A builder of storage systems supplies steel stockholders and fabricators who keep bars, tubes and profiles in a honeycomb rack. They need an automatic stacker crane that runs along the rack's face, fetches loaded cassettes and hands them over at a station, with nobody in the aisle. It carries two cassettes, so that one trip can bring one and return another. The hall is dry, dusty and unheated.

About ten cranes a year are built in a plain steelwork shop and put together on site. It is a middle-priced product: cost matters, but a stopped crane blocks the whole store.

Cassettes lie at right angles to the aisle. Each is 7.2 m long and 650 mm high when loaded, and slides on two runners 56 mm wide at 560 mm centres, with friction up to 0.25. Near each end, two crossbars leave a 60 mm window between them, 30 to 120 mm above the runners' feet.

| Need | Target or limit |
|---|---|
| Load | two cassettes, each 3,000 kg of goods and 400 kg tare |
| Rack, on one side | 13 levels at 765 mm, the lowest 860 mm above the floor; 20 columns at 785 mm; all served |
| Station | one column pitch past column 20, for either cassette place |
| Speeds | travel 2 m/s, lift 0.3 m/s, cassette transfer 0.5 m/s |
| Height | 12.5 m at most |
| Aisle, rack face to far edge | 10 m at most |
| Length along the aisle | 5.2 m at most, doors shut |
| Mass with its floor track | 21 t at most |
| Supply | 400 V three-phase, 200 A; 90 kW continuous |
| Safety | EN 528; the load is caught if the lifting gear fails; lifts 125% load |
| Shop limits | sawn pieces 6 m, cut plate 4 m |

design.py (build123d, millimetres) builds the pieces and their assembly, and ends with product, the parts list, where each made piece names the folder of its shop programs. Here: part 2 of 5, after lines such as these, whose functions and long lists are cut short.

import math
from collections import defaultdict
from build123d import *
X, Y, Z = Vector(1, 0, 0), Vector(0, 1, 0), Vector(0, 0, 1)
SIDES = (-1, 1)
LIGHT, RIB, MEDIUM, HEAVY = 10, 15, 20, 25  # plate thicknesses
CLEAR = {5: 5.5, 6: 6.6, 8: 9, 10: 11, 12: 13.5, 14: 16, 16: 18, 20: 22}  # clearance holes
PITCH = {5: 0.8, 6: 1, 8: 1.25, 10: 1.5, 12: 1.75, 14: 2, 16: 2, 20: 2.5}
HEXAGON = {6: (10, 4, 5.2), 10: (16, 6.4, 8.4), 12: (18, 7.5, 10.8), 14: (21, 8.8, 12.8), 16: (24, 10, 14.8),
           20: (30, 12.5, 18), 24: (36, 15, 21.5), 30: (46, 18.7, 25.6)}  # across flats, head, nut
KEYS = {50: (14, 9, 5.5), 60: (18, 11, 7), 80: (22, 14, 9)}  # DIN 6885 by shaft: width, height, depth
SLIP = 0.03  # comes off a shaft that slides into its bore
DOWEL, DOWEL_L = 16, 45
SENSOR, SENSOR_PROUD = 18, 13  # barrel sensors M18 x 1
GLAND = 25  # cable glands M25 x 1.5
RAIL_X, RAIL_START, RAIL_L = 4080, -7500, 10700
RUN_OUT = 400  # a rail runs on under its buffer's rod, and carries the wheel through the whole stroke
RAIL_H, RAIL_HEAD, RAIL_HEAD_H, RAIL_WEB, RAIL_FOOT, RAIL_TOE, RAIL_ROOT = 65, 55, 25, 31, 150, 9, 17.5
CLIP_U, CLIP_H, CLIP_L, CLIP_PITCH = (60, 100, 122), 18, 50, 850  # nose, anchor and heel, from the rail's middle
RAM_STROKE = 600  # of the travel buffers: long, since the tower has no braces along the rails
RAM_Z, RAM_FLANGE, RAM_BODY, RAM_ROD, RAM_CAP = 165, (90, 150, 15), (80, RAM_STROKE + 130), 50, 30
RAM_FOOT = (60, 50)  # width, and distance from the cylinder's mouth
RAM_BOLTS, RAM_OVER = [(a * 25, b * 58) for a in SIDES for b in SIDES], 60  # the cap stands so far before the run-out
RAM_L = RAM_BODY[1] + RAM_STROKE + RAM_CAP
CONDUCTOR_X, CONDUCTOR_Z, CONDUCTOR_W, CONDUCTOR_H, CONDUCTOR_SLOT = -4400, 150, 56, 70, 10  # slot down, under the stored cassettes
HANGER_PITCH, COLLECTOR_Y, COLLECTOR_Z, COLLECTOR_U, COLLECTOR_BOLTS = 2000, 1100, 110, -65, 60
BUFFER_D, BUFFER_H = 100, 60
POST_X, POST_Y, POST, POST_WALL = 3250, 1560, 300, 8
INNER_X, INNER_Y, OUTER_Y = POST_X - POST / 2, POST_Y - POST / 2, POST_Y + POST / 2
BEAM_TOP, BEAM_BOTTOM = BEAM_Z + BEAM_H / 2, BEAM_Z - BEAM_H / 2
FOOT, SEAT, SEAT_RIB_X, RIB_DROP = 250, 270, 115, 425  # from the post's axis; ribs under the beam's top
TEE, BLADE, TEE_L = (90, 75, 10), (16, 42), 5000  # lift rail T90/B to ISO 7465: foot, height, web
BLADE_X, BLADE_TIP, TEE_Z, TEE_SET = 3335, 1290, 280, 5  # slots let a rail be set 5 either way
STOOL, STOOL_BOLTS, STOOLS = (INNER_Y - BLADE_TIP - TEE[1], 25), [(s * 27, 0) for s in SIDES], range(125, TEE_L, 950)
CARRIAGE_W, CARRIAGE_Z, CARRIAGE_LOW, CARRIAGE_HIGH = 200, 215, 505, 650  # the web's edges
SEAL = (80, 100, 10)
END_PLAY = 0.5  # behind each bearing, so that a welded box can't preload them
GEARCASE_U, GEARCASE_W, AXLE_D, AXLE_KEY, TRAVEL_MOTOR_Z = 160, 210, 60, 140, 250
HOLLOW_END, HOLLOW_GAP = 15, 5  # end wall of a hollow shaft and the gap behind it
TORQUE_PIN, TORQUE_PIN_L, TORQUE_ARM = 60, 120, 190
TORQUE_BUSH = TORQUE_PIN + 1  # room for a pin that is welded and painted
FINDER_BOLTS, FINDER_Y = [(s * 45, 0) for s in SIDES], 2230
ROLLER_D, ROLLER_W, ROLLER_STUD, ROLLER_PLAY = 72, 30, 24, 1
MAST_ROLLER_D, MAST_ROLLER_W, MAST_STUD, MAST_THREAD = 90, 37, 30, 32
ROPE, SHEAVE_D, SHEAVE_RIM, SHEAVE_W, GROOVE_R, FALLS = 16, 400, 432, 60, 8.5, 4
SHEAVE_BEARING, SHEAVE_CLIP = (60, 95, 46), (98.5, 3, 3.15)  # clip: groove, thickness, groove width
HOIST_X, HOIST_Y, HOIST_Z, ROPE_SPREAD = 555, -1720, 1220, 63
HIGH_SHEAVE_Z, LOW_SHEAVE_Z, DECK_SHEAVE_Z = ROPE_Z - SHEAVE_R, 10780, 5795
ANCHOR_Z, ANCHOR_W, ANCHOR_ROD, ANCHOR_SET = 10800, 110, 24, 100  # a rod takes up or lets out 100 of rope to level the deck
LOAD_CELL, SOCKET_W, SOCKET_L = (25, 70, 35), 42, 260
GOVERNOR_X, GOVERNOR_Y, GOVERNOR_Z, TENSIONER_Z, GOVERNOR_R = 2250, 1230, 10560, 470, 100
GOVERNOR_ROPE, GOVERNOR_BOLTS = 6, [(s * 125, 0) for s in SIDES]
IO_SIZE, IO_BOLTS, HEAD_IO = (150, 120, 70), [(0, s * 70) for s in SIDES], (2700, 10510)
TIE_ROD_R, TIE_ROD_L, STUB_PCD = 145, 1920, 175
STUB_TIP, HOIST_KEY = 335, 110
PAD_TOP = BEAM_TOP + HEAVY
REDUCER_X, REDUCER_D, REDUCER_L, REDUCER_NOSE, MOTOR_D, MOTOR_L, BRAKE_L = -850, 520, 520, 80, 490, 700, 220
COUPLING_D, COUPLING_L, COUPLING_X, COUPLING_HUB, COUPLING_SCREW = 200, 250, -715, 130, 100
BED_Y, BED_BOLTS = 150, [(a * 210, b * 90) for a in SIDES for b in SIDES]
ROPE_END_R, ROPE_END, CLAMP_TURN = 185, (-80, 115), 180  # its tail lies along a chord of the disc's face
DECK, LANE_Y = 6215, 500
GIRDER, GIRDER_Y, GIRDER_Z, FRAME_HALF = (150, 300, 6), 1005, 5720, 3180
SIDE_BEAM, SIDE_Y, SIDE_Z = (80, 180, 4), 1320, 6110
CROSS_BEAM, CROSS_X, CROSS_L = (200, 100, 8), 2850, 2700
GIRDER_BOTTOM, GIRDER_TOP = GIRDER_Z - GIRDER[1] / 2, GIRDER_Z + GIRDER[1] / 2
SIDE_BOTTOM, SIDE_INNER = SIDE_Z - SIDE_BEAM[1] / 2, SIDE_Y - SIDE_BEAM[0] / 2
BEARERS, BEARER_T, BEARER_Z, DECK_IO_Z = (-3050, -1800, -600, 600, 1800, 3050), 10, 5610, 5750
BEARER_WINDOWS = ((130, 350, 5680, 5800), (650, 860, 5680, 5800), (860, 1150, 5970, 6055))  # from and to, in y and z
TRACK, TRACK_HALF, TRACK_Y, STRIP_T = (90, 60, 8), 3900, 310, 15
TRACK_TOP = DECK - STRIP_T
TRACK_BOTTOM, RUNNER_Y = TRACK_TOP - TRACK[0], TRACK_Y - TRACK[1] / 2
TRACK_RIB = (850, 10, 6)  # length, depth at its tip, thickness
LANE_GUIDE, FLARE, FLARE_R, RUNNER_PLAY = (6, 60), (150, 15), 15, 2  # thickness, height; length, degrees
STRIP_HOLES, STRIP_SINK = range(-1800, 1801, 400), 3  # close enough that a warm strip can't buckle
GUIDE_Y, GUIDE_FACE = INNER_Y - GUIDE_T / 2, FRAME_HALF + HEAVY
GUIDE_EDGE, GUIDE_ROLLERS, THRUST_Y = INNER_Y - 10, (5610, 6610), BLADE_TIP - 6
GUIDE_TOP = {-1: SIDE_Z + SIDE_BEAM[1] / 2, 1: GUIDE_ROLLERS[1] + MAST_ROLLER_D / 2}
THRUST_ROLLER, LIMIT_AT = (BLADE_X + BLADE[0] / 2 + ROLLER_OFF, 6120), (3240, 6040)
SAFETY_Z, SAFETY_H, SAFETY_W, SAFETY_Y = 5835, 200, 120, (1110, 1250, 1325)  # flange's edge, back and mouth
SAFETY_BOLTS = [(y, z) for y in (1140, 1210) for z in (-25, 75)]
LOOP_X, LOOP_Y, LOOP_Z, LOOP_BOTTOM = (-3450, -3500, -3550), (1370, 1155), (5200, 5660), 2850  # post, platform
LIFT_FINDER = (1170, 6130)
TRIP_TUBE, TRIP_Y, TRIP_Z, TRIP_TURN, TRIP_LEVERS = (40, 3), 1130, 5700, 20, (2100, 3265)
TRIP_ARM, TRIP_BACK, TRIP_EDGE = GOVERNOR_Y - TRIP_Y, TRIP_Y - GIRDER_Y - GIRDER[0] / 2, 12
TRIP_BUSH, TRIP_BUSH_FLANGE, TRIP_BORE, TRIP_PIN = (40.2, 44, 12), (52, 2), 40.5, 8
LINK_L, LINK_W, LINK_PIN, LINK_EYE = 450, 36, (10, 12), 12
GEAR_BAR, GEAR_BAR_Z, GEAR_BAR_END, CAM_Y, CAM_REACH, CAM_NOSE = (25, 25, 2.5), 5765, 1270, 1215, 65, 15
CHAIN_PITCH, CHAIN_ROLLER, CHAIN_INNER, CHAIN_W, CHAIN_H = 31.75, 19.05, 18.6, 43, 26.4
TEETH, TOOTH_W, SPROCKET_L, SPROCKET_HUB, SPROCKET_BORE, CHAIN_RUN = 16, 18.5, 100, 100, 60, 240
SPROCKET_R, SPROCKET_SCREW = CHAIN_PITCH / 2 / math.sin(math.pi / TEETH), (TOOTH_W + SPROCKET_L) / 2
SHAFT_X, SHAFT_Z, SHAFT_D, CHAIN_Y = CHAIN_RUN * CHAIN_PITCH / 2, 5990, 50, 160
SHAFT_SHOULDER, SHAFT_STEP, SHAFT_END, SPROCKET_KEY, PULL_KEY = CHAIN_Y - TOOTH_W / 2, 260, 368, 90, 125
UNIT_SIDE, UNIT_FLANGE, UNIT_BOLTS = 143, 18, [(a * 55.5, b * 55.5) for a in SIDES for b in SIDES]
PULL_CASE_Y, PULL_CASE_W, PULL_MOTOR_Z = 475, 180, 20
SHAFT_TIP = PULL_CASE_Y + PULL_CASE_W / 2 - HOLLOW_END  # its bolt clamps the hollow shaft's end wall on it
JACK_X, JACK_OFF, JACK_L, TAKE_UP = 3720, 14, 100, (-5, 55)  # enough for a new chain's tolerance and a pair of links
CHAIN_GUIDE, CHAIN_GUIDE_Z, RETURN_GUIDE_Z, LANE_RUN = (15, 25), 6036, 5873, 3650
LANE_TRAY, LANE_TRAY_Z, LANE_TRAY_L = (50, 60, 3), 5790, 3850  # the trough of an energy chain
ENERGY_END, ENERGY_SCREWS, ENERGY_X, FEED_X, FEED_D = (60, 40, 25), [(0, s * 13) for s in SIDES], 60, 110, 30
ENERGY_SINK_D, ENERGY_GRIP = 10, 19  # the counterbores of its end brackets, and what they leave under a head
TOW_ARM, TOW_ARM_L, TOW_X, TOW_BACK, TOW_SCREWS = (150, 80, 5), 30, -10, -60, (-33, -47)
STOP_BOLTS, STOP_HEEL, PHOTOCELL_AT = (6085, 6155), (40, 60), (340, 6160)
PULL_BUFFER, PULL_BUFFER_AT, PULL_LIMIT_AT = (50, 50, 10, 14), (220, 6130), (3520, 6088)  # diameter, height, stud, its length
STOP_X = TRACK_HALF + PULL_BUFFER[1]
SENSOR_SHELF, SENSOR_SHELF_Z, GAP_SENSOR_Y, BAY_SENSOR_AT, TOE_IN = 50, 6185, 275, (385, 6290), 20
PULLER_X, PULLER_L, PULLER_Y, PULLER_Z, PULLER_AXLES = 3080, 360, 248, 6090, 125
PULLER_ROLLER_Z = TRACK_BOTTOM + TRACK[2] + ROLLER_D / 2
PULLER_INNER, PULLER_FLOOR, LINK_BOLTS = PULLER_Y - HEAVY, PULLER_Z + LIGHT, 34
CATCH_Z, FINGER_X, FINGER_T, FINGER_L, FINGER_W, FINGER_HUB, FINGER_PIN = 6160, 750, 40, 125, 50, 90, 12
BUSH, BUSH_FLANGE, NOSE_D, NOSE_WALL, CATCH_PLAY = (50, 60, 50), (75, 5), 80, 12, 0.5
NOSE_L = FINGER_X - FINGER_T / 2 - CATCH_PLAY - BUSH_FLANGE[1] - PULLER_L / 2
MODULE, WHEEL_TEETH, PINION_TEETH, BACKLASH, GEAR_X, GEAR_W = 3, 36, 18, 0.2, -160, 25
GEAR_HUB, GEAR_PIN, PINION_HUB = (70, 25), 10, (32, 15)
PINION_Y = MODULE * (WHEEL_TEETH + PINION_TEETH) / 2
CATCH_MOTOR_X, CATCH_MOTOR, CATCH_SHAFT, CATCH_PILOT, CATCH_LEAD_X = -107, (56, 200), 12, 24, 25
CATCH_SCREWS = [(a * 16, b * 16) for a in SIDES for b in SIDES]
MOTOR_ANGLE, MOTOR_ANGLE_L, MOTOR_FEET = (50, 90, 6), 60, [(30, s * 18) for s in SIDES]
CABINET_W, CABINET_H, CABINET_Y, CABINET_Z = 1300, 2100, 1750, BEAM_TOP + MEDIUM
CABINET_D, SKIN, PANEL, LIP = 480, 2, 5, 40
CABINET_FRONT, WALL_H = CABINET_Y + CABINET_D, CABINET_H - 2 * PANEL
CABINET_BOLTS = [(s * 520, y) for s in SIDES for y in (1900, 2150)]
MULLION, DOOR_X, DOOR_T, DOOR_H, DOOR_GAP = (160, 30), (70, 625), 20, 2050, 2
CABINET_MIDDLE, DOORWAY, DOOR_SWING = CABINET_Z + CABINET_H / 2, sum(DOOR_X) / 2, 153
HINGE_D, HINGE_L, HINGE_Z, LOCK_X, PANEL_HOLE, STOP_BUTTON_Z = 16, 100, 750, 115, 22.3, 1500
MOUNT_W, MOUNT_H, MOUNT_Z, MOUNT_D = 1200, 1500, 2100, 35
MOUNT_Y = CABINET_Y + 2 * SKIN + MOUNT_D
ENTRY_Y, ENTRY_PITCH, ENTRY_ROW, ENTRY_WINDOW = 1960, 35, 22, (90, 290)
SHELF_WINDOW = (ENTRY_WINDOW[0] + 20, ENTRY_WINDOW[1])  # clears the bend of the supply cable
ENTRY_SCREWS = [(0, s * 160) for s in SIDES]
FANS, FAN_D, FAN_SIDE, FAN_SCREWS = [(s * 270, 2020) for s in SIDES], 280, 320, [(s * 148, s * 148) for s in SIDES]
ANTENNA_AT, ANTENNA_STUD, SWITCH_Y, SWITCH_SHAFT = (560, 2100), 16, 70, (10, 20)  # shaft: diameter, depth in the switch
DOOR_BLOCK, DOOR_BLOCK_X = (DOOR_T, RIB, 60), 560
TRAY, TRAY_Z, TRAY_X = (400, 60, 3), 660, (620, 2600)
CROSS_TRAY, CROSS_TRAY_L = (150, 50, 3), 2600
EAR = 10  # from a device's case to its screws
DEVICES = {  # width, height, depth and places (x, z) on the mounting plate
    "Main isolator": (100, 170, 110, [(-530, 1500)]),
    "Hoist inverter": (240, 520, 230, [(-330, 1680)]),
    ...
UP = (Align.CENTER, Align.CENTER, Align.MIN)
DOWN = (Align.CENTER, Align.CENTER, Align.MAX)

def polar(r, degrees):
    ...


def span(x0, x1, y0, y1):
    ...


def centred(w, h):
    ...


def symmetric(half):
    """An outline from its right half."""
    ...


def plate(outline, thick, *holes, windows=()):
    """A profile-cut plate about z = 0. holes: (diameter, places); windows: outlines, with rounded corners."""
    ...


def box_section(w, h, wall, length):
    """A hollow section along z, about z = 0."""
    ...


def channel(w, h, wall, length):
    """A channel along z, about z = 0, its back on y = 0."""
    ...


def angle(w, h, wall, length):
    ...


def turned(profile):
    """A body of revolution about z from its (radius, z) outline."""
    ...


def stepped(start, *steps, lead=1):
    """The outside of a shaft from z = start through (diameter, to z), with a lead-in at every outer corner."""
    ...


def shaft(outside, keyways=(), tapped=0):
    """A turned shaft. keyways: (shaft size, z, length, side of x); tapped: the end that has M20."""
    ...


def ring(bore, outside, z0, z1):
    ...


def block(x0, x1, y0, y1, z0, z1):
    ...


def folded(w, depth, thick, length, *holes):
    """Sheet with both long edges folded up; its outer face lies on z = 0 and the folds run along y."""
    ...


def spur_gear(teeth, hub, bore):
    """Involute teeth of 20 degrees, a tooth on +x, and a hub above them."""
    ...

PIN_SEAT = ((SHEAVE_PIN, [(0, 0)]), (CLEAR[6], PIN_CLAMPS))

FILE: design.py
def make_side_beam_half():
    return box_section(*SIDE_BEAM, FRAME_HALF)


def make_cross_beam():
    return box_section(*CROSS_BEAM, CROSS_L)


def from_deck(points):
    """Places on the platform, with heights counted from the deck."""
    return [(a, z - DECK) for a, z in points]


def make_bearer():
    """Spans the girders and carries the tracks, chain guides, cable trays and side beams."""
    inner, outer, seat = GIRDER_Y - GIRDER[0] / 2, GIRDER_Y + GIRDER[0] / 2, PULLER_Y + 6
    shoulder, ledge = CHAIN_Y + CHAIN_GUIDE[0] / 2, CHAIN_GUIDE_Z + LIGHT  # lines up a chain guide for welding
    dip = [(seat, TRACK_BOTTOM), (seat, ledge), (shoulder, ledge), (shoulder, CHAIN_GUIDE_Z), (100, CHAIN_GUIDE_Z), (50, LANE_TRAY_Z)]
    half = [(inner, BEARER_Z), (inner, GIRDER_TOP), (outer, GIRDER_TOP), (SIDE_INNER, SIDE_BOTTOM + 10), (SIDE_INNER, TRACK_BOTTOM),
            *[(LANE_Y + y, z) for y, z in symmetric(dip)]]
    chains = [span(y - 30, y + 30, RETURN_GUIDE_Z, RETURN_GUIDE_Z + 70) for y in (a * LANE_Y + b * CHAIN_Y for a in SIDES for b in SIDES)]
    lightening = [span(s * y0, s * y1, *z) for s in SIDES for y0, y1, *z in BEARER_WINDOWS]
    return plate(from_deck(symmetric(half)), BEARER_T, (6, from_deck([(0, DECK_IO_Z + y) for _, y in IO_BOLTS])),
                 windows=[from_deck(w) for w in (*chains, *lightening, span(-140, 140, 5860, 6030))])


def make_deck_sheave_plate():
    low, high = GIRDER_BOTTOM - DECK_SHEAVE_Z, SIDE_BOTTOM - DECK_SHEAVE_Z
    return plate([(-130, low), (230, low), (230, high), (-180, high), (-270, 90), (-270, -90)], HEAVY, *PIN_SEAT)


GUIDE_LOW, GUIDE_NECK = GIRDER_BOTTOM - 15, SAFETY_Y[0] - 10
GIRDER_END = [(GUIDE_NECK, GIRDER_TOP + 15), *[(GIRDER_Y - GIRDER[0] / 2 - 15, z) for z in (GIRDER_TOP + 15, GUIDE_LOW)]]
SAFETY_TAPS = from_deck([(y, SAFETY_Z + z) for y, z in SAFETY_BOLTS])
GUIDE_CLAMPS = from_deck([(GUIDE_Y, z - v * k) for v, z in zip(SIDES, GUIDE_ROLLERS) for k in (70, 140)])  # hold it down for boring


def make_guide_plate():
    """Closes the far girder and side beam, and carries two mast rollers and a safety gear."""
    outline = [(GUIDE_EDGE, GUIDE_LOW), (GUIDE_EDGE, GUIDE_TOP[1]), (SIDE_Y - BUFFER_D / 2, GUIDE_TOP[1]), (GUIDE_NECK, SAFETY_Z + SAFETY_H / 2)]
    return plate(from_deck(outline + GIRDER_END), HEAVY, (MAST_STUD, from_deck([(GUIDE_Y, z) for z in GUIDE_ROLLERS])),
                 (20, SAFETY_TAPS), (CLEAR[6], GUIDE_CLAMPS))


def make_near_guide_plate():
    """Closes the near girder and side beam, and carries a safety gear and the trip shaft."""
    edge = SIDE_Y + BUFFER_D / 2
    outline = [(TRIP_Y + 40, GUIDE_LOW), (edge, SAFETY_Z), (edge, GUIDE_TOP[-1]), (GUIDE_NECK, GUIDE_TOP[-1])]
    return plate(from_deck(outline + GIRDER_END), HEAVY, (TRIP_BUSH[1], from_deck([(TRIP_Y, TRIP_Z)])), (20, SAFETY_TAPS),
                 (6, from_deck([(LIFT_FINDER[0] + y, LIFT_FINDER[1]) for y, _ in FINDER_BOLTS])))


def make_thrust_lug():
    (x, z), root = THRUST_ROLLER, GUIDE_FACE
    outline = [(0, z - 110), (70, z - 110), (x - root + 35, z - 35), (x - root + 35, z + 40), (0, z + 40)]
    return plate(from_deck(outline), HEAVY, (ROLLER_STUD, from_deck([(x - root, z)])), (SENSOR, from_deck([(LIMIT_AT[0] - root, LIMIT_AT[1])])))


def make_striker_plate():  # spreads a buffer's push to the side beam's webs
    return plate(centred(BUFFER_D + 20, BUFFER_D), LIGHT)


def make_top_striker():  # takes the whole face of a top buffer
    return plate(centred(BUFFER_D, BUFFER_D), MEDIUM)


def make_trip_lug():
    return plate([(-TRIP_BACK, -50), (38, -35), (38, 35), (-TRIP_BACK, 50)], TRIP_BUSH[2], (TRIP_BUSH[1], [(0, 0)]))


def make_trip_shaft_half():  # bright tube
    d, wall = TRIP_TUBE
    with BuildPart() as part:
        add(ring(d - 2 * wall, d, 0, TRIP_LEVERS[1] + MEDIUM))
        with Locations(*[Location((0, 0, z), (90, 0, 0)) for z in TRIP_LEVERS]):
            Cylinder(TRIP_PIN / 2, 2 * d, mode=Mode.SUBTRACT)
    return part.part


def make_trip_lever():
    """Its lower horn rests on the girder; the upper one meets it when the wedges are home."""
    hub, horn, tip = 32, 45, TRIP_ARM + TRIP_EDGE
    upper = Vector(-TRIP_BACK, horn).rotate(Axis.Z, -TRIP_TURN)
    outline = [(-TRIP_BACK, -horn), (-TRIP_BACK + 10, -horn), (-20, -hub), (25, -hub), (40, -TRIP_EDGE), (tip, -TRIP_EDGE), (tip, TRIP_EDGE),
               (40, TRIP_EDGE), (25, hub), (-10, hub), (upper.X + 10, upper.Y), (upper.X, upper.Y), (-hub, 0), (-TRIP_BACK, 10 - horn)]
    with BuildPart() as part:
        add(plate(outline, MEDIUM, (TRIP_BORE, [(0, 0)]), (8, [(TRIP_ARM, 0)])))
        Cylinder(TRIP_PIN / 2, 2 * hub, rotation=(90, 0, 0), mode=Mode.SUBTRACT)
    return part.part


def make_trip_link():  # its upper eye takes both ends of a governor rope; thimbles and grips are left out
    return plate(span(-LINK_W / 2, LINK_W / 2, -LINK_W / 2, LINK_L + LINK_W / 2), LIGHT, (LINK_EYE, [(0, 0), (0, LINK_L)]))


def make_gear_bar():
    return box_section(*GEAR_BAR, 2 * GEAR_BAR_END)


def make_gear_cam():  # its round nose rides on a trip lever
    nose = Vector(-CAM_REACH, TRIP_Z + TRIP_EDGE + CAM_NOSE - GEAR_BAR_Z)
    with BuildPart() as part:
        with BuildSketch():
            SlotCenterPoint(nose / 2, nose, 2 * CAM_NOSE)
            RectangleRounded(GEAR_BAR[0] + 2 * LIGHT, GEAR_BAR[1] + 2 * LIGHT, LIGHT)
            RectangleRounded(GEAR_BAR[0] + 0.4, GEAR_BAR[1] + 0.4, 2 * GEAR_BAR[2], mode=Mode.SUBTRACT)
        extrude(amount=LIGHT / 2, both=True)
    return part.part


def make_track_half():
    with BuildPart() as part:
        add(channel(*TRACK, TRACK_HALF))
        with Locations(*[Location((TRACK[0] / 2, TRACK[1] / 2, z), (0, 90, 0)) for z in STRIP_HOLES]):
            Cylinder(8 / 2, 3 * TRACK[2], mode=Mode.SUBTRACT)
    return part.part


STRIP_L = TRACK_HALF - 10  # leaves room to grow


def make_slide_strip():
    with BuildPart() as part:
        Box(STRIP_L, TRACK[1], STRIP_T, align=DOWN)
        with Locations(*[(x, 0) for x in STRIP_HOLES]):
            CounterSinkHole(CLEAR[8] / 2, 1.12 * 8 + STRIP_SINK, counter_sink_angle=90)
    return part.part


def make_lane_guide():  # keeps a cassette's runner on its track; the end is flared
    (thick, high), (length, turn) = LANE_GUIDE, FLARE
    knee = Vector(TRACK_HALF - length, 0)
    tip = knee + Vector(polar(length, turn))
    with BuildPart() as part:
        with BuildSketch() as plan:
            Polygon((0, 0), knee, tip, tip + Vector(polar(thick, turn + 90)), (knee.X - thick * math.tan(math.radians(turn / 2)), thick),
                    (0, thick), align=None)
            fillet(plan.vertices().sort_by_distance(knee)[1], FLARE_R)
            fillet(plan.vertices().sort_by_distance(knee)[0], FLARE_R + thick)
        extrude(amount=high / 2, both=True)
    return part.part


def make_chain_guide():
    return plate(centred(*CHAIN_GUIDE), LANE_RUN)


def make_lane_tray():
    with BuildPart() as part:
        with Locations((0, 0, LANE_TRAY_L / 2)):
            add(channel(*LANE_TRAY, LANE_TRAY_L))
        for d, spots in ((5, [(y, ENERGY_X) for _, y in ENERGY_SCREWS]), (FEED_D, [(0, FEED_X)])):
            with Locations(*[Location((x, 0, z), (90, 0, 0)) for x, z in spots]):
                Cylinder(d / 2, 2 * LANE_TRAY[2], mode=Mode.SUBTRACT)
    return part.part


def shaft_plate(belly, take_up=(0, 0)):
    """Stiffens a track's overhang, and carries a bearing unit and a stop; the shaft, at the origin, slides in from the end."""
    top, end, root = TRACK_BOTTOM - SHAFT_Z, STOP_X - SHAFT_X, BEARERS[-1] + BEARER_T / 2 - SHAFT_X
    horn, high, (back, out) = TRACK_HALF - SHAFT_X, TRACK_TOP - 5 - SHAFT_Z, take_up
    with BuildPart() as part:
        with BuildSketch():
            Polygon((root, top), (root, 0), (-150, -85), (-70, belly), (70, belly), (end, -80), (end, high), (horn, high), (horn, top), align=None)
            with Locations((end, 0)):
                SlotCenterToCenter(2 * (end - back), SHAFT_D + 10, mode=Mode.SUBTRACT)
            with Locations(*[(x + (back + out) / 2, y) for x, y in UNIT_BOLTS]):
                if out:
                    SlotCenterToCenter(out - back, CLEAR[14], mode=Mode.SUBTRACT)
                else:
                    Circle(14 / 2, mode=Mode.SUBTRACT)
        extrude(amount=MEDIUM / 2, both=True)
        with Locations(*[Location((end, z - SHAFT_Z, 0), (0, 90, 0)) for z in STOP_BOLTS]):
            Cylinder(10 / 2, 2 * 18, mode=Mode.SUBTRACT)
            Cylinder((10 - PITCH[10]) / 2, 2 * 23, mode=Mode.SUBTRACT)
        with Locations((PULL_LIMIT_AT[0] - SHAFT_X, PULL_LIMIT_AT[1] - SHAFT_Z)):
            Hole(SENSOR / 2)
    return part.part


def make_drive_plate():
    return shaft_plate(-TORQUE_ARM - 45)


def make_idler_plate():
    return shaft_plate(-85, TAKE_UP)


def make_track_rib():
    """Backs a drive or idler plate behind the last bearer, and leads the overhang's moment on into the track."""
    length, tip, thick = TRACK_RIB
    return plate([(0, 0), (0, SHAFT_Z - TRACK_BOTTOM), (length, -tip), (length, 0)], thick)


def make_jack_lug():
    return plate(span(-30, 30, -JACK_OFF, 22), MEDIUM, (12, [(0, 0)]))


def make_track_stop():
    return plate(from_deck(span(PULL_BUFFER_AT[0] - PULL_BUFFER[0] / 2, PHOTOCELL_AT[0] + 22, STOP_BOLTS[0] - 17, TRACK_TOP - 5)), RIB,
                 (CLEAR[10], from_deck([(TRACK_Y - MEDIUM / 2, z) for z in STOP_BOLTS])), (SENSOR, from_deck([PHOTOCELL_AT])),
                 (PULL_BUFFER[2], from_deck([PULL_BUFFER_AT])))


def make_stop_heel():  # backs a track stop, so that it can't pry its bolts
    return plate(span(0, STOP_HEEL[0], 0, STOP_HEEL[1]), MEDIUM)


def make_sensor_shelf():
    return plate(span(0, SENSOR_SHELF, GAP_SENSOR_Y - 35, BAY_SENSOR_AT[0] + 25), LIGHT, (SENSOR, [(SENSOR_SHELF / 2, GAP_SENSOR_Y)]))


def make_sensor_post():
    return plate(span(-20, 20, SENSOR_SHELF_Z - BAY_SENSOR_AT[1], 20), LIGHT, (SENSOR, [(0, 0)]))


SHAFT_BAR = 65  # bright bar, left as it is between the sprockets
SHAFT_STEPS = ((SHAFT_D - SLIP, -SHAFT_STEP), (SPROCKET_BORE - SLIP, -SHAFT_SHOULDER), (SHAFT_BAR, SHAFT_SHOULDER), (SPROCKET_BORE - SLIP, SHAFT_STEP))
IDLER_SHAFT = stepped(-SHAFT_END, *SHAFT_STEPS, (SHAFT_D - SLIP, SHAFT_END))
PULL_SHAFT = stepped(-SHAFT_END, *SHAFT_STEPS, (SHAFT_D - SLIP, SHAFT_TIP))
IDLER_KEYWAYS = [(SPROCKET_BORE, s * (SHAFT_SHOULDER + SPROCKET_L / 2), SPROCKET_KEY, 1) for s in SIDES]
PULL_KEYWAYS = [*IDLER_KEYWAYS, (SHAFT_D, SHAFT_TIP - PULL_KEY / 2 - 15, PULL_KEY, 1)]


def make_idler_shaft():
    return shaft(IDLER_SHAFT, IDLER_KEYWAYS)


def make_pull_shaft():
    return shaft(PULL_SHAFT, PULL_KEYWAYS, tapped=1)


def make_post_cable_arm():
    root = -POST_X - POST / 2
    tip = LOOP_X[-1] - root - 30
    return plate([(tip, -30), (0, -30), (0, 310), (-30, 310), (tip, 30)], LIGHT, (GLAND, [(x - root, 0) for x in LOOP_X]))


def make_deck_cable_arm():
    root = -FRAME_HALF - HEAVY
    return plate(span(LOOP_X[-1] - root - 30, 0, -35, 35), LIGHT, (GLAND, [(x - root, 0) for x in LOOP_X]))


# ---------------------------------------------------------------- puller carriage and catch

def make_puller_floor():
    links = [(0, a * CHAIN_Y + b * LINK_BOLTS) for a in SIDES for b in SIDES]
    return plate(centred(PULLER_L, 2 * PULLER_INNER), LIGHT, (CLEAR[10], links), (30, [(CATCH_LEAD_X, PINION_Y)]),
                 (CLEAR[6], [(CATCH_MOTOR_X + x, PINION_Y + y) for x, y in MOTOR_FEET] + [(TOW_X, y) for y in TOW_SCREWS]))


def make_tow_arm():
    """Hangs under the puller and draws the energy chain."""
    with BuildPart() as part:
        add(channel(*TOW_ARM, TOW_ARM_L))
        for d, side, spots in ((6, 1, TOW_SCREWS), (5, -1, [y for _, y in ENERGY_SCREWS])):
            with Locations(*[Location((side * TOW_ARM[0] / 2, y - TOW_BACK, 0), (0, 90, 0)) for y in spots]):
                Cylinder(d / 2, 2 * TOW_ARM[2], mode=Mode.SUBTRACT)
    return part.part


def make_puller_side():
    return plate(span(-PULLER_L / 2, PULLER_L / 2, PULLER_Z - 15 - PULLER_ROLLER_Z, 40), HEAVY,
                 (ROLLER_STUD, [(s * PULLER_AXLES, 0) for s in SIDES]))


def make_puller_end():
    return plate(span(-PULLER_INNER, PULLER_INNER, PULLER_FLOOR - CATCH_Z, 52), RIB, (NOSE_D - 2 * NOSE_WALL, [(0, 0)]))


NOSE_INSIDE = [(NOSE_D / 2 - NOSE_WALL, NOSE_L - BUSH[2] - 3), (BUSH[1] / 2, NOSE_L - BUSH[2] - 3), (BUSH[1] / 2, NOSE_L - 1), (BUSH[1] / 2 + 1, NOSE_L)]


def make_puller_nose():  # the two noses of a puller are welded on a mandrel through their bores
    return turned([(NOSE_D / 2, NOSE_L), (NOSE_D / 2, 0), (NOSE_D / 2 - NOSE_WALL, 0), *NOSE_INSIDE])


CATCH_L = 2 * FINGER_X + FINGER_T
CATCH_HOLES = [(FINGER_PIN, -FINGER_X), (GEAR_PIN, GEAR_X + GEAR_W + GEAR_HUB[1] / 2), (FINGER_PIN, FINGER_X)]


def make_catch_shaft():
    """Bright bar, 50 h9."""
    with BuildPart() as part:
        Cylinder(SHAFT_D / 2, CATCH_L)
        for d, z in CATCH_HOLES:
            with Locations(Location((0, 0, z), (90, 0, 0))):
                Cylinder(d / 2, 2 * SHAFT_D, mode=Mode.SUBTRACT)
    return part.part


def make_catch_dog():
    with BuildPart() as part:
        with BuildSketch() as side:
            Circle(FINGER_HUB / 2)
            Rectangle(FINGER_L, FINGER_W, align=(Align.MIN, Align.CENTER))
            fillet(side.vertices(), 12)
            Circle(SHAFT_D / 2, mode=Mode.SUBTRACT)
        extrude(amount=FINGER_T / 2, both=True)
        chamfer(part.faces().sort_by(Axis.Z)[-1].inner_wires()[0].edges(), 1)
        Cylinder(FINGER_PIN / 2, 2 * FINGER_HUB, rotation=(90, 0, 0), mode=Mode.SUBTRACT)
    return part.part


def make_catch_gear():
    with BuildPart() as part:
        add(spur_gear(WHEEL_TEETH, GEAR_HUB, SHAFT_D))
        with Locations(Location((0, 0, GEAR_W + GEAR_HUB[1] / 2), (90, 0, 0))):
            Cylinder(GEAR_PIN / 2, 2 * GEAR_HUB[0], mode=Mode.SUBTRACT)
    return part.part


def make_catch_pinion():
    with BuildPart() as part:
        add(spur_gear(PINION_TEETH, PINION_HUB, CATCH_SHAFT))
        with Locations(Location((0, 0, GEAR_W + PINION_HUB[1] / 2), (0, 90, 0))):
            Cylinder(6 / 2, PINION_HUB[0], align=UP, mode=Mode.SUBTRACT)
    return part.part


def make_motor_bracket():
    with BuildPart() as part:
        add(angle(*MOTOR_ANGLE, MOTOR_ANGLE_L))
        with BuildSketch(Plane((0, CATCH_Z - PULLER_FLOOR, 0), x_dir=Y, z_dir=X)):
            Circle(CATCH_PILOT / 2)
            with Locations(*CATCH_SCREWS):
                Circle(CLEAR[5] / 2)
        extrude(amount=MOTOR_ANGLE[2], mode=Mode.SUBTRACT)
        with Locations(*[Location((x, 0, z), (90, 0, 0)) for x, z in MOTOR_FEET]):
            Cylinder(6 / 2, 2 * MOTOR_ANGLE[2], mode=Mode.SUBTRACT)
    return part.part


# ---------------------------------------------------------------- cabinet and trays

def from_back(points):
    """Places in the cabinet's plan, counted from its back."""
    return [(x, y - CABINET_Y) for x, y in points]


ENTRY_CUT, SHELF_CUT = (from_back([(x, ENTRY_Y + y) for x, y in centred(*window)]) for window in (ENTRY_WINDOW, SHELF_WINDOW))
VENT_SCREWS = [(a + x, b + y) for a, b in FANS for x, y in FAN_SCREWS]
FLOOR_SCREWS = [(x, ENTRY_Y + y) for x, y in ENTRY_SCREWS] + VENT_SCREWS


def make_cabinet_shelf():
    return plate(from_back(span(-CABINET_W / 2, CABINET_W / 2, OUTER_Y - 100, CABINET_FRONT)), MEDIUM, (12, from_back(CABINET_BOLTS)),
                 (FAN_D, from_back(FANS)), (6, from_back(FLOOR_SCREWS)), windows=[SHELF_CUT])


def make_shelf_console():
    reach = CABINET_FRONT - OUTER_Y - 10
    return plate([(0, 0), (0, -RIB_DROP), (420, -230), (reach, -40), (reach, 0)], RIB,
                 windows=[span(90, TRAY[0], TRAY_Z - BEAM_TOP, TRAY_Z - BEAM_TOP + 80)])


def make_cabinet_floor():
    return plate(span(-CABINET_W / 2, CABINET_W / 2, 0, CABINET_D), PANEL, (CLEAR[12], from_back(CABINET_BOLTS)),
                 (FAN_D, from_back(FANS)), (CLEAR[6], from_back(FLOOR_SCREWS)), windows=[ENTRY_CUT])


def make_cabinet_roof():
    return plate(span(-CABINET_W / 2, CABINET_W / 2, 0, CABINET_D + DOOR_GAP + DOOR_T), PANEL,
                 (5, from_back(VENT_SCREWS)), (ANTENNA_STUD, from_back([ANTENNA_AT])),
                 windows=[from_back([(a + x, b + y) for x, y in centred(FAN_D, FAN_D)]) for a, b in FANS])


def make_cabinet_back():
    return plate(centred(CABINET_W - LIP / 2, WALL_H), SKIN)


def make_cabinet_side():
    return folded(CABINET_D, LIP, SKIN, WALL_H)


(SWITCH_X, SWITCH_Z), SWITCH_W = DEVICES["Main isolator"][3][0], DEVICES["Main isolator"][0]


def make_cabinet_switch_side():
    return folded(CABINET_D, LIP, SKIN, WALL_H, (PANEL_HOLE, [(MOUNT_Y + SWITCH_Y - CABINET_Y - CABINET_D / 2, SWITCH_Z - CABINET_MIDDLE)]))


def make_cabinet_mullion():
    return folded(*MULLION, SKIN, WALL_H, (PANEL_HOLE, [(0, STOP_BUTTON_Z - CABINET_MIDDLE)]))


def make_cabinet_door():
    return folded(DOOR_X[1] - DOOR_X[0], DOOR_T, SKIN, DOOR_H, (PANEL_HOLE, [(LOCK_X - DOORWAY, 0)]))


def make_door_block():  # keeps a shut door from being lifted off its hinges
    return plate(centred(*DOOR_BLOCK[:2]), DOOR_BLOCK[2])


def make_door_cap():  # closes an end of a door
    half = (DOOR_X[1] - DOOR_X[0]) / 2
    return plate(symmetric([(half - 2 * SKIN, 0), (half, 2 * SKIN), (half, DOOR_T)]), SKIN)


def make_cabinet_sill():  # behind the top and the bottom of a door
    return plate(span(MULLION[0] / 2, CABINET_W / 2 - LIP, 0, LIP), SKIN)


DEVICE_SCREWS = [(x, z + s * (h / 2 + EAR)) for _, h, _, spots in DEVICES.values() for x, z in spots for s in SIDES]


def make_mounting_plate():
    return folded(MOUNT_W, MOUNT_D, PANEL, MOUNT_H, (5, [(x, z - MOUNT_Z) for x, z in DEVICE_SCREWS]))


def make_beam_tray():
    return channel(*TRAY, TRAY_X[1] - TRAY_X[0])


def make_cross_tray():
    return channel(*CROSS_TRAY, CROSS_TRAY_L)


# ---------------------------------------------------------------- standard parts

def make_bolt(d, length):
    flats, head, _ = HEXAGON[d]
    with BuildPart() as part:
        with BuildSketch():
            RegularPolygon(flats / 2, 6, major_radius=False)
        extrude(amount=head)
        Cylinder(d / 2, length, align=DOWN)
    return part.part


def make_nut(d):
    flats, _, high = HEXAGON[d]
    with BuildPart() as part:
        with BuildSketch():
            RegularPolygon(flats / 2, 6, major_radius=False)
            Circle(d / 2, mode=Mode.SUBTRACT)
        extrude(amount=high)
    return part.part


def socket_screw(profile, key):
    """A screw from its outline, with a hexagon socket in its top."""
    with BuildPart() as part:
        add(turned(profile))
        with BuildSketch(Plane.XY.offset(profile[-1][1])):
            RegularPolygon(key / 2, 6, major_radius=False)
        extrude(amount=-0.6 * key, mode=Mode.SUBTRACT)
    return part.part


def make_cap_screw(d, length):
    head, key = {5: (8.5, 4), 6: (10, 5)}[d]
    return socket_screw([(0, -length), (d / 2, -length), (d / 2, 0), (head / 2, 0), (head / 2, d), (0, d)], key)


def make_sunk_screw(d, length):
    return socket_screw([(0, -length), (d / 2, -length), (d / 2, -0.62 * d), (1.12 * d, 0), (0, 0)], d / 2 + 1)


def make_set_screw(d, length):
    return socket_screw(span(0, d / 2, -length, 0), d / 2)


def make_shoulder_screw():
    d, length = LINK_PIN
    return socket_screw([(0, -13), (4, -13), (4, 0), (d / 2, 0), (d / 2, length), (8, length), (8, length + 7), (0, length + 7)], 5)


def make_tie_rod():
    return shaft(stepped(-TIE_ROD_L / 2, (20, TIE_ROD_L / 2)))


def make_dowel():
    return shaft(stepped(0, (DOWEL, DOWEL_L), lead=1.6))


def make_spring_pin(d, length):
    return ring(0.6 * d, d, -length / 2, length / 2)


def make_key(d, length):
    width, high, _ = KEYS[d]
    with BuildPart() as part:
        with BuildSketch():
            SlotOverall(length, width)
        extrude(amount=high)
    return part.part


def race(bore, outside, width, gap):
    """Where a bearing's rings part: the rollers count with the inner ring."""
    shoulder, crown = (0.62 * bore + 0.38 * outside) / 2 + gap, (0.25 * bore + 0.75 * outside) / 2 + gap
    return [(shoulder, -width / 2), (shoulder, -0.35 * width - gap), (crown, -0.35 * width - gap),
            (crown, 0.35 * width + gap), (shoulder, 0.35 * width + gap), (shoulder, width / 2)]


def make_inner_ring(bore, outside, width):
    return turned([(bore / 2, width / 2), (bore / 2, -width / 2), *race(bore, outside, width, 0)])


def make_outer_ring(bore, outside, width):
    return turned([(outside / 2, width / 2), (outside / 2, -width / 2), *race(bore, outside, width, 0.05)])


ROLLER_RACE, MAST_RACE = (ROLLER_STUD, ROLLER_D, ROLLER_W - 2), (MAST_STUD, MAST_ROLLER_D, MAST_ROLLER_W - 2)
ROLLER_SHANK, MAST_SHANK = 50, 63

def make_roller_stud(stud_d, outside, width, shank):
    """Its shoulder seats on z = 0."""
    rollers = [(r, z + width / 2 + 1) for r, z in race(stud_d, outside, width, 0)]
    return socket_screw([(0, -shank), (stud_d / 2, -shank), (stud_d / 2, 0), (rollers[0][0], 0), *rollers[1:], (0, rollers[-1][1])], 14)


def make_sheave_circlip():
    with BuildPart() as part:
        add(ring(85, SHEAVE_CLIP[0], 0, SHEAVE_CLIP[1]))
        add(block(0, SHEAVE_CLIP[0], -10, 10, 0, SHEAVE_CLIP[1]), mode=Mode.SUBTRACT)
    return part.part


def make_lip_seal():
    bore, outside, width = SEAL
    return turned([(bore / 2, 1), (bore / 2 + 3, 1), (bore / 2 + 3, width - 2), (outside / 2 - 2, width - 2), (outside / 2 - 2, 0),
                   (outside / 2, 0), (outside / 2, width), (bore / 2, width)])


def make_sealing_plug():
    _, outside, width = SEAL
    return turned([(0, width - 2), (outside / 2 - 2, width - 2), (outside / 2 - 2, 0), (outside / 2, 0), (outside / 2, width), (0, width)])


def make_flanged_bush(sizes, flange):
    bore, seat, length = sizes
    return turned([(bore / 2 + SLIP, flange[1]), (bore / 2 + SLIP, -length), *stepped(-length, (seat + 0.05, 0), flange, lead=0.5)])  # r7 outside


def make_buffer(d, high, stud_d, stud_l):
    with BuildPart() as part:
        Cylinder(d / 2, high, align=UP)
        chamfer(part.edges().group_by(Axis.Z)[-1], 0.08 * d)
        Cylinder(stud_d / 2, stud_l, align=DOWN)
    return part.part


def ram_piston(gap):
    """The inner end of a travel buffer's rod, up to the mouth of its cylinder."""
    mouth = RAM_BODY[1]
    return [(RAM_ROD / 2 + 6 + gap, mouth - 100), (RAM_ROD / 2 + 6 + gap, mouth - 70 + gap), (RAM_ROD / 2 + gap, mouth - 70 + gap), (RAM_ROD / 2 + gap, mouth)]


def make_travel_buffer():
    """Its rear flange takes the blow; a foot behind its mouth stands on the floor."""
    bore, floor = ram_piston(0.05)[0][0], ram_piston(0)[0][1] - RAM_STROKE
    with BuildPart() as part:
        Box(*RAM_FLANGE, align=UP)
        add(can(*RAM_BODY, 4))
        with Locations((0, -RAM_Z / 2, RAM_BODY[1] - RAM_FOOT[1])):
            Box(RAM_FOOT[0], RAM_Z, LIGHT)
        add(turned([(0, floor), (bore, floor), *ram_piston(0.05)[1:], (0, RAM_BODY[1])]), mode=Mode.SUBTRACT)
        with Locations(*RAM_BOLTS):
            Hole(CLEAR[12] / 2)
    return part.part


def make_travel_buffer_rod():
    return shaft([*ram_piston(0)[:-1], (RAM_ROD / 2, RAM_L - RAM_CAP), *stepped(RAM_L - RAM_CAP, (RAM_BODY[0], RAM_L), lead=4)])


INSERT = (SHAFT_D, 90, 24)  # the ball bearing in a flanged unit
INSERT_Z, INSERT_RIM, GRUB_Z, GRUB_TURNS = 22, 62.5, 45.6, (-60, 60)


def make_unit_housing():
    with BuildPart() as part:
        with BuildSketch():
            RectangleRounded(UNIT_SIDE, UNIT_SIDE, 16)
            with Locations(*UNIT_BOLTS):
                Circle(CLEAR[14] / 2, mode=Mode.SUBTRACT)
        extrude(amount=UNIT_FLANGE)
        Cylinder(54, 40, align=UP)
        seat = [(r, z + INSERT_Z) for r, z in race(*INSERT, 0.05)]
        add(turned([(0, 0), (seat[0][0], 0), *seat[1:-1], (seat[0][0], 40), (0, 40)]), mode=Mode.SUBTRACT)
    return part.part


def make_unit_insert():
    with BuildPart() as part:
        add(ring(SHAFT_D, INSERT_RIM, 3, 54.6))
        with Locations((0, 0, INSERT_Z)):
            add(make_inner_ring(*INSERT))
        with Locations(*[Rot(0, 0, turn) * Location((0, 0, GRUB_Z), (0, 90, 0)) for turn in GRUB_TURNS]):
            Cylinder(10 / 2, INSERT_RIM, align=UP, mode=Mode.SUBTRACT)
    return part.part


def keyed_bore(d, z0, z1, sides=(1,)):
    """The room for a shaft and its keys in a hub."""
    width, high, depth = KEYS[d]
    with BuildPart() as part:
        with BuildSketch(Plane.XY.offset(z0)):
            Circle(d / 2)
            with Locations(*[(s * d / 2, 0) for s in sides]):
                Rectangle(2 * (high - depth + 0.3), width)
        extrude(amount=z1 - z0)
    return part.part


def make_sprocket():
    """Its toothed face lies on z = 0, with a gap on +x."""
    seat = 0.505 * CHAIN_ROLLER
    with BuildPart() as part:
        with BuildSketch():
            Circle(SPROCKET_R + 6.5)
            with PolarLocations(SPROCKET_R, TEETH):
                Circle(seat, mode=Mode.SUBTRACT)
                Polygon(polar(seat, -115), (9, -15), (9, 15), polar(seat, 115), align=None, mode=Mode.SUBTRACT)
        extrude(amount=TOOTH_W)
        Cylinder(SPROCKET_HUB / 2, SPROCKET_L, align=UP)
        add(keyed_bore(SPROCKET_BORE, 0, SPROCKET_L), mode=Mode.SUBTRACT)
        with Locations(Location((0, 0, SPROCKET_SCREW), (0, 90, 0))):
            Cylinder(10 / 2, SPROCKET_HUB, align=UP, mode=Mode.SUBTRACT)
    return part.part


def make_chain():
    """A closed loop about two axes along z."""
    pins = [(k * CHAIN_PITCH - SHAFT_X, SPROCKET_R) for k in range(2, CHAIN_RUN - 1)]
    with BuildPart() as part:
        with BuildSketch(*[Plane.XY.offset(z) for z in (-CHAIN_W / 2, CHAIN_INNER / 2)]):
            SlotCenterToCenter(2 * SHAFT_X, 2 * SPROCKET_R + CHAIN_H)
            SlotCenterToCenter(2 * SHAFT_X, 2 * SPROCKET_R - CHAIN_H, mode=Mode.SUBTRACT)
        extrude(amount=(CHAIN_W - CHAIN_INNER) / 2)
        with Locations(*[(s * x, s * y) for x, y in pins for s in SIDES]):
            Cylinder(CHAIN_ROLLER / 2, CHAIN_INNER)
    return part.part


def make_chain_attachment():
    """The chain's K2 link; its top lies on z = 0."""
    with BuildPart() as part:
        Box(2 * CHAIN_PITCH, 2 * LINK_BOLTS + 24, 34, align=DOWN)
        with Locations((0, 0, SHAFT_Z + SPROCKET_R + CHAIN_H / 2 - PULLER_Z)):
            Box(2 * CHAIN_PITCH, CHAIN_W, 34, align=DOWN, mode=Mode.SUBTRACT)
        with Locations(*[(0, s * LINK_BOLTS) for s in SIDES]):
            Hole(10 / 2)
    return part.part


def make_rail():
    neck = RAIL_H - RAIL_HEAD_H
    return plate(symmetric([(RAIL_FOOT / 2, 0), (RAIL_FOOT / 2, RAIL_TOE), (RAIL_WEB / 2, RAIL_ROOT), (RAIL_WEB / 2, neck), (RAIL_HEAD / 2, neck),
                            (RAIL_HEAD / 2, RAIL_H - 4), (RAIL_HEAD / 2 - 4, RAIL_H)]), RAIL_L + RUN_OUT)


def make_rail_clip():
    """Its nose presses on the rail's foot; of its anchor bolt only the head is drawn."""
    nose, anchor, heel = CLIP_U
    on_foot = RAIL_TOE + (RAIL_ROOT - RAIL_TOE) * (RAIL_FOOT - 2 * nose) / (RAIL_FOOT - RAIL_WEB)
    with BuildPart() as part:
        add(plate([(nose, on_foot), (RAIL_FOOT / 2, RAIL_TOE), (RAIL_FOOT / 2, 0), (heel, 0), (heel, CLIP_H), (nose, CLIP_H)], CLIP_L))
        with BuildSketch(Plane((anchor, CLIP_H, 0), z_dir=Y)):
            RegularPolygon(HEXAGON[16][0] / 2, 6, major_radius=False)
        extrude(amount=HEXAGON[16][1])
    return part.part


def make_lift_rail():
    """Its back lies on y = 0, its lower end on z = 0."""
    (foot, high, web), (thick, deep) = TEE, BLADE
    with BuildPart() as part:
        with BuildSketch():
            Polygon(*symmetric([(foot / 2, 0), (foot / 2, web), (web / 2, web), (web / 2, high - deep), (thick / 2, high - deep), (thick / 2, high)]),
                    align=None)
        extrude(amount=TEE_L)
        with BuildSketch(Plane.XZ):
            with Locations(*[(x, z) for x, _ in STOOL_BOLTS for z in STOOLS]):
                SlotCenterToCenter(2 * TEE_SET, CLEAR[12])
        extrude(amount=-web, mode=Mode.SUBTRACT)
    return part.part


# ---------------------------------------------------------------- bought drives

def can(d, length, edge=6):
    """A round housing that stands on z = 0."""
    with BuildPart() as part:
        Cylinder(d / 2, length, align=UP)
        fillet(part.edges().group_by(Axis.Z)[-1], edge)
    return part.part


def finned_motor(d, length):
    """A three-phase motor on its flange, with the terminal box on +x."""
    with BuildPart() as part:
        Cylinder(d / 2, 20, align=UP)
        with BuildSketch():
            Circle(d / 2 - 18)
            with PolarLocations(d / 2 - 12, 20):
                Rectangle(20, 5)
        extrude(amount=length)
        add(block(d / 2 - 40, d / 2 + 65, -60, 60, length / 2 - 70, length / 2 + 70))
    return part.part


def hollow_shaft(d, length):
    """A gearbox's keyed output from z = 0, with the rim of its last wheel and an end wall for the retaining bolt."""
    with BuildPart() as part:
        Cylinder(d / 2 + 15, length, align=UP)
        add(ring(d, 3 * d, length / 2 - 25, length / 2 + 25))
        add(keyed_bore(d, 0, length - HOLLOW_END), mode=Mode.SUBTRACT)
        Cylinder(CLEAR[20] / 2, length, align=UP, mode=Mode.SUBTRACT)
    return part.part


def hollow_shaft_room(d, length):
    r, wheel, a, b = d / 2 + 15.05, 1.5 * d + 1, length / 2 - 25.05, length / 2 + 25.05
    return turned([(0, 0), (r, 0), (r, a), (wheel, a), (wheel, b), (r, b), (r, length), (0, length)])


TRAVEL_MOTOR, TRAVEL_BRAKE_L = (300, 440), 190
PULL_MOTOR, PULL_BRAKE_L, PULL_NECK = (220, 320), 140, 170


def make_travel_gearbox():
    with BuildPart() as part:
        with BuildSketch():
            with Locations((TRAVEL_MOTOR_Z / 2, 0)):
                RectangleRounded(TRAVEL_MOTOR_Z + 320, 320, 90)
        extrude(amount=GEARCASE_W)
        add(hollow_shaft_room(AXLE_D, GEARCASE_W), mode=Mode.SUBTRACT)
        with Locations((TORQUE_ARM, 0)):  # the rubber bush of the torque pin
            Cylinder(TORQUE_BUSH / 2, 60, align=UP, mode=Mode.SUBTRACT)
    return part.part


def make_pull_gearbox():
    with BuildPart() as part:
        with BuildSketch() as side:
            Polygon((-110, -120), (-50, -TORQUE_ARM - 50), (50, -TORQUE_ARM - 50), (PULL_NECK, -120), (PULL_NECK, 160), (-110, 160), align=None)
            fillet(side.vertices(), 25)
            with Locations((0, -TORQUE_ARM)):  # the rubber bush of the torque pin
                Circle(TORQUE_BUSH / 2, mode=Mode.SUBTRACT)
        extrude(amount=PULL_CASE_W)
        add(hollow_shaft_room(SHAFT_D, PULL_CASE_W), mode=Mode.SUBTRACT)
    return part.part


def planet_carrier(gap):
    """The hoist reducer's output inside its case."""
    return [(0, -200 - gap), (170 + gap, -200 - gap), (170 + gap, gap - 100), (55 + gap, gap - 100), (55 + gap, 0)]


def make_hoist_reducer():
    """Its output face lies on z = 0, x points up and y toward the near side."""
    foot = PAD_TOP - HOIST_Z
    with BuildPart() as part:
        Cylinder(REDUCER_D / 2, REDUCER_L, align=DOWN)
        chamfer(part.edges().group_by(Axis.Z)[-1], REDUCER_NOSE)
        fillet(part.edges().filter_by(GeomType.CIRCLE), 12)
        add(block(foot, -100, -BED_Y - 50, -BED_Y + 70, 100 - REDUCER_L, -100))
        add(block(foot, foot + MEDIUM, -BED_Y - 120, -BED_Y + 120, 15 - REDUCER_L, -15))
        with Locations(*[Location((foot, y - BED_Y, z - REDUCER_L / 2), (0, 90, 0)) for z, y in BED_BOLTS]):
            Cylinder(CLEAR[20] / 2, 2 * MEDIUM, mode=Mode.SUBTRACT)
        add(turned([*planet_carrier(0.05), (0, 0)]), mode=Mode.SUBTRACT)
    return part.part


OUTPUT_L = COUPLING_X - REDUCER_X - 5
OUTPUT_KEYWAYS = [(SEAL[0], OUTPUT_L - HOIST_KEY / 2 - 5, HOIST_KEY, s) for s in SIDES]


def make_hoist_output():
    collar = COUPLING_X - COUPLING_L / 2 - REDUCER_X
    return shaft([*planet_carrier(0)[1:-1], (55, collar), (SEAL[0] / 2, collar), (SEAL[0] / 2, OUTPUT_L)], OUTPUT_KEYWAYS)


HOIST_TERMINALS = (MOTOR_D / 2 + 55, 120)  # the box's reach from the axis, and half its side


def make_hoist_motor():
    """Under a smooth cowl, with the terminal box on +x."""
    reach, half = HOIST_TERMINALS
    with BuildPart() as part:
        add(can(MOTOR_D, MOTOR_L, 3))
        add(block(150, reach, -half, half, MOTOR_L / 2 - half, MOTOR_L / 2 + half))
    return part.part


def catch_output(gap):
    return [(0, -30 - gap), (11 + gap, -30 - gap), (11 + gap, gap - 18), (CATCH_SHAFT / 2 + gap, gap - 18)]


def make_catch_motor():
    with BuildPart() as part:
        Cylinder(CATCH_MOTOR[0] / 2, CATCH_MOTOR[1], align=DOWN)
        Cylinder(CATCH_PILOT / 2 - 0.1, 3, align=UP)
        with Locations(*CATCH_SCREWS):
            Hole(5 / 2, 12)
        add(turned([*catch_output(0.05), (CATCH_SHAFT / 2 + 0.05, 3), (0, 3)]), mode=Mode.SUBTRACT)
    return part.part


def make_catch_motor_shaft():
    tip = CATCH_MOTOR_X + MOTOR_ANGLE[2] - GEAR_X - 5
    with BuildPart() as part:
        add(turned([*catch_output(0), (CATCH_SHAFT / 2, tip), (0, tip)]))
        add(block(CATCH_SHAFT / 2 - 1, CATCH_SHAFT, -CATCH_SHAFT, CATCH_SHAFT, 15, tip), mode=Mode.SUBTRACT)
    return part.part


def safety_hub(gap):
    """The outside of the hub that lifts a safety gear's wedges, from the gear's back inward."""
    return [(0, 0), (22 + gap, 0), (22 + gap, 18 - gap), (25 + gap, 18 - gap), (25 + gap, 26 + gap), (0, 26 + gap)]


def make_safety_gear(hand):
    """Its wedges stand either side of a lift rail's blade. x from the guide plate's outer face, y from the gear's back."""
    edge, _, mouth = (y - SAFETY_Y[1] for y in SAFETY_Y)
    blade, tip, half = BLADE_X - GUIDE_FACE, BLADE_TIP - SAFETY_Y[1], SAFETY_H / 2
    with BuildPart() as part:
        add(block(blade - SAFETY_W / 2, blade + SAFETY_W / 2, 0, mouth, -half, half))
        add(block(0, blade, 0, tip - 10, -half, half))
        add(block(0, MEDIUM, edge, 0, -half, half))
        add(block(blade - BLADE[0] / 2 - 3, blade + BLADE[0] / 2 + 3, tip - 10, mouth, -half, half), mode=Mode.SUBTRACT)
        with Locations(*[Location((0, y - SAFETY_Y[1], hand * z), (0, 90, 0)) for y, z in SAFETY_BOLTS]):
            Cylinder(CLEAR[20] / 2, 2 * MEDIUM, mode=Mode.SUBTRACT)
        with Locations(Location((blade, 0, hand * (GEAR_BAR_Z - SAFETY_Z)), (-90, 0, 0))):
            add(turned(safety_hub(0.05)), mode=Mode.SUBTRACT)
    return part.part


def make_safety_gear_hub():
    with BuildPart() as part:
        add(turned(safety_hub(0)))
        Box(GEAR_BAR[0] + 0.2, GEAR_BAR[1] + 0.2, GEAR_BAR_END - SAFETY_Y[1] + END_PLAY, align=UP, mode=Mode.SUBTRACT)
    return part.part


def make_coupling():
    with BuildPart() as part:
        add(shaft(stepped(-COUPLING_L / 2, (COUPLING_HUB, -80), (165, -20), (COUPLING_D, 20), (165, 80), (COUPLING_HUB, COUPLING_L / 2), lead=3)))
        add(keyed_bore(SEAL[0], -COUPLING_L / 2, COUPLING_L / 2, SIDES), mode=Mode.SUBTRACT)
        with Locations(*[Location((0, 0, s * COUPLING_SCREW), (0, 90, 0)) for s in SIDES]):
            Cylinder(10 / 2, COUPLING_HUB, align=UP, mode=Mode.SUBTRACT)
    return part.part


def make_rope_end():  # the length of a hoist rope that lies under its clamps
    return turned(span(0, ROPE / 2, *ROPE_END))


ANCHOR_ROD_L = 2 * ANCHOR_SET + 110


def make_wedge_socket():
    """The top of its body lies on z = 0."""
    with BuildPart() as part:
        with BuildSketch(Plane.YZ):
            Polygon(*symmetric([(18, -SOCKET_L), (48, -110), (36, -15), (20, 0)]), align=None)
        extrude(amount=SOCKET_W / 2, both=True)
        Cylinder(ANCHOR_ROD / 2, ANCHOR_ROD_L, align=UP)
    return part.part


def make_load_cell():
    bore, outside, high = LOAD_CELL
    return turned([(bore / 2, high), (bore / 2, 0), *stepped(0, (outside, high - 5), (outside - 24, high))])


STAND_FLANGE = 18


def make_pulley_stand(seat_y):
    """The case of a governor or of its tension pulley; it seats on z = 0."""
    reach = seat_y - GOVERNOR_Y
    with BuildPart() as part:
        Box(290, 130, STAND_FLANGE, align=UP)
        Box(170, 130, reach - 15.1, align=UP)
        add(shaft(stepped(0, (30, reach + 15.1), (50, reach + 22))))
        with Locations(*GOVERNOR_BOLTS):
            Cylinder(CLEAR[12] / 2, STAND_FLANGE, align=UP, mode=Mode.SUBTRACT)
    return part.part


def make_governor_pulley():
    root, rim = GOVERNOR_R - GOVERNOR_ROPE / 2, GOVERNOR_R + 7
    return turned([(15.05, -15), (rim, -15), (rim, -8), (root, -3), (root, 3), (rim, 8), (rim, 15), (15.05, 15)])


# ---------------------------------------------------------------- bought electrics and fittings

def make_conductor_rail():
    """Its slot lies on y = 0 and looks down."""
    half, slot = CONDUCTOR_W / 2, CONDUCTOR_SLOT / 2
    return plate(symmetric([(half, CONDUCTOR_H), (half, 0), (slot, 0), (slot, 10), (20, 10), (20, 55)]), 2 * RAIL_L)


def make_conductor_hanger():
    """A floor bracket whose clamp reaches round the conductor rail from above; x from the rail's middle, y from the floor."""
    half, top, thick, back = CONDUCTOR_W / 2, CONDUCTOR_Z + CONDUCTOR_H, 5, -70
    with BuildPart() as part:
        with BuildSketch():
            Polygon(*span(back - 70, back, 0, thick), align=None)
            Polygon(*span(back - thick, back, 0, top + thick), align=None)
            Polygon(*span(back, 0, top, top + thick), align=None)
            Polygon(*span(-half - thick, half + thick, CONDUCTOR_Z - thick, top + thick), align=None)
            Polygon(*span(-half, half, CONDUCTOR_Z, top), align=None, mode=Mode.SUBTRACT)
            Polygon(*span(8 - half, half - 8, CONDUCTOR_Z - thick, top), align=None, mode=Mode.SUBTRACT)
        extrude(amount=20, both=True)
        with Locations(Location((back - 40, 0, 0), (90, 0, 0))):
            Cylinder(CLEAR[10] / 2, 2 * thick, mode=Mode.SUBTRACT)
    return part.part


COLLECTOR_TOP, COLLECTOR_BOX = CARRIAGE_Z - RIB, (80, 160, 56)


def make_collector():
    """A trolley in the conductor rail, with its terminal box under the slot; y runs along the rail."""
    with BuildPart() as part:
        add(block(-19, 19, -120, 120, CONDUCTOR_Z + 10, CONDUCTOR_Z + 50))
        add(block(-4, 4, -60, 60, COLLECTOR_Z, CONDUCTOR_Z + 10))
        with Locations((0, 0, COLLECTOR_Z)):
            Box(*COLLECTOR_BOX)
    return part.part


def make_collector_fork():
    """Tows the collector, and leaves it free across the rail and in height."""
    bolt, half = COLLECTOR_U - RAIL_X - CONDUCTOR_X, COLLECTOR_BOX[1] / 2
    with BuildPart() as part:
        add(block(bolt - 30, bolt + 20, -half, half, COLLECTOR_TOP - LIGHT, COLLECTOR_TOP))
        add(block(bolt - 30, bolt - 20, -30, 30, COLLECTOR_Z, COLLECTOR_TOP))
        add(block(60, bolt - 20, -30, 30, COLLECTOR_Z - 5, COLLECTOR_Z + 5))
        add(block(20, 80, -half - 15, half + 15, COLLECTOR_Z - 5, COLLECTOR_Z + 5))
        add(block(20, 55, -half, half, COLLECTOR_Z - 5, COLLECTOR_Z + 5), mode=Mode.SUBTRACT)
        with Locations(*[(bolt, s * COLLECTOR_BOLTS, COLLECTOR_TOP) for s in SIDES]):
            Hole(CLEAR[10] / 2)
    return part.part


def make_energy_chain_end():
    """It seats on z = 0 with its screws on x = 0; the chain leaves toward -x, and its upper run glides over the sunk heads."""
    length, wide, high = ENERGY_END
    with BuildPart() as part:
        add(block(EAR - length, EAR, -wide / 2, wide / 2, 0, high))
        add(block(EAR - length, EAR, -6, 6, 4, high - 4), mode=Mode.SUBTRACT)
        with Locations(*[(x, y, high) for x, y in ENERGY_SCREWS]):
            CounterBoreHole(CLEAR[5] / 2, ENERGY_SINK_D / 2, high - ENERGY_GRIP)
    return part.part


def eared_case(w, h, d, screw, flange):
    """A case on z = 0, with a screw ear above and below."""
    with BuildPart() as part:
        Box(w, h, d, align=UP)
        chamfer(part.edges().group_by(Axis.Z)[-1], 4)
        Box(w, h + 4 * EAR, flange, align=UP)
        with Locations(*[(0, s * (h / 2 + EAR)) for s in SIDES]):
            Cylinder(CLEAR[screw] / 2, flange, align=UP, mode=Mode.SUBTRACT)
        with Locations((0, h / 5, d)):  # keypad or status field
            Box(0.6 * w, h / 4, 3, mode=Mode.SUBTRACT)
    return part.part


def make_device(name):
    return eared_case(*DEVICES[name][:3], 5, 5)


def make_main_isolator():
    """Its side has the socket for the handle's shaft."""
    with BuildPart() as part:
        add(make_device("Main isolator"))
        with Locations(Location((SWITCH_W / 2, 0, SWITCH_Y), (0, 90, 0))):
            Cylinder(SWITCH_SHAFT[0] / 2 + 0.05, 2 * SWITCH_SHAFT[1] + 2, mode=Mode.SUBTRACT)
    return part.part


def make_handle_base():
    bore = SWITCH_SHAFT[0] / 2 + 0.05
    return turned([(bore, -13), (11, -13), (11, 0), (36, 0), (36, 8), (34, 10), (bore, 10)])


def make_isolator_handle():
    """A grip with a padlock eye at each end, on the shaft that reaches into the switch."""
    d, depth = SWITCH_SHAFT
    with BuildPart() as part:
        add(shaft(stepped((SWITCH_W - CABINET_W) / 2 - SWITCH_X - depth, (d, -18), (16, -13.1), (d, 10.1), (50, 18))))
        add(block(-8, 8, -55, 55, 18, 42))
        with Locations(*[Location((0, s * 40, 30), (0, 90, 0)) for s in SIDES]):
            Cylinder(4.5, 16, mode=Mode.SUBTRACT)
    return part.part


def make_antenna():
    with BuildPart() as part:
        add(can(50, 40, 12))
        Cylinder(ANTENNA_STUD / 2, 12, align=DOWN)
    return part.part


FINDER = (60, 110, 80)


def make_rangefinder():
    """Looks along +y."""
    with BuildPart() as part:
        Box(*FINDER, align=UP)
        Box(110, 40, 6, align=UP)
        with Locations(*FINDER_BOLTS):
            Cylinder(CLEAR[6] / 2, 6, align=UP, mode=Mode.SUBTRACT)
        with Locations(Location((0, FINDER[1] / 2, FINDER[2] / 2), (90, 0, 0))):
            Cylinder(20, 6, mode=Mode.SUBTRACT)
    return part.part


SENSOR_L = 60
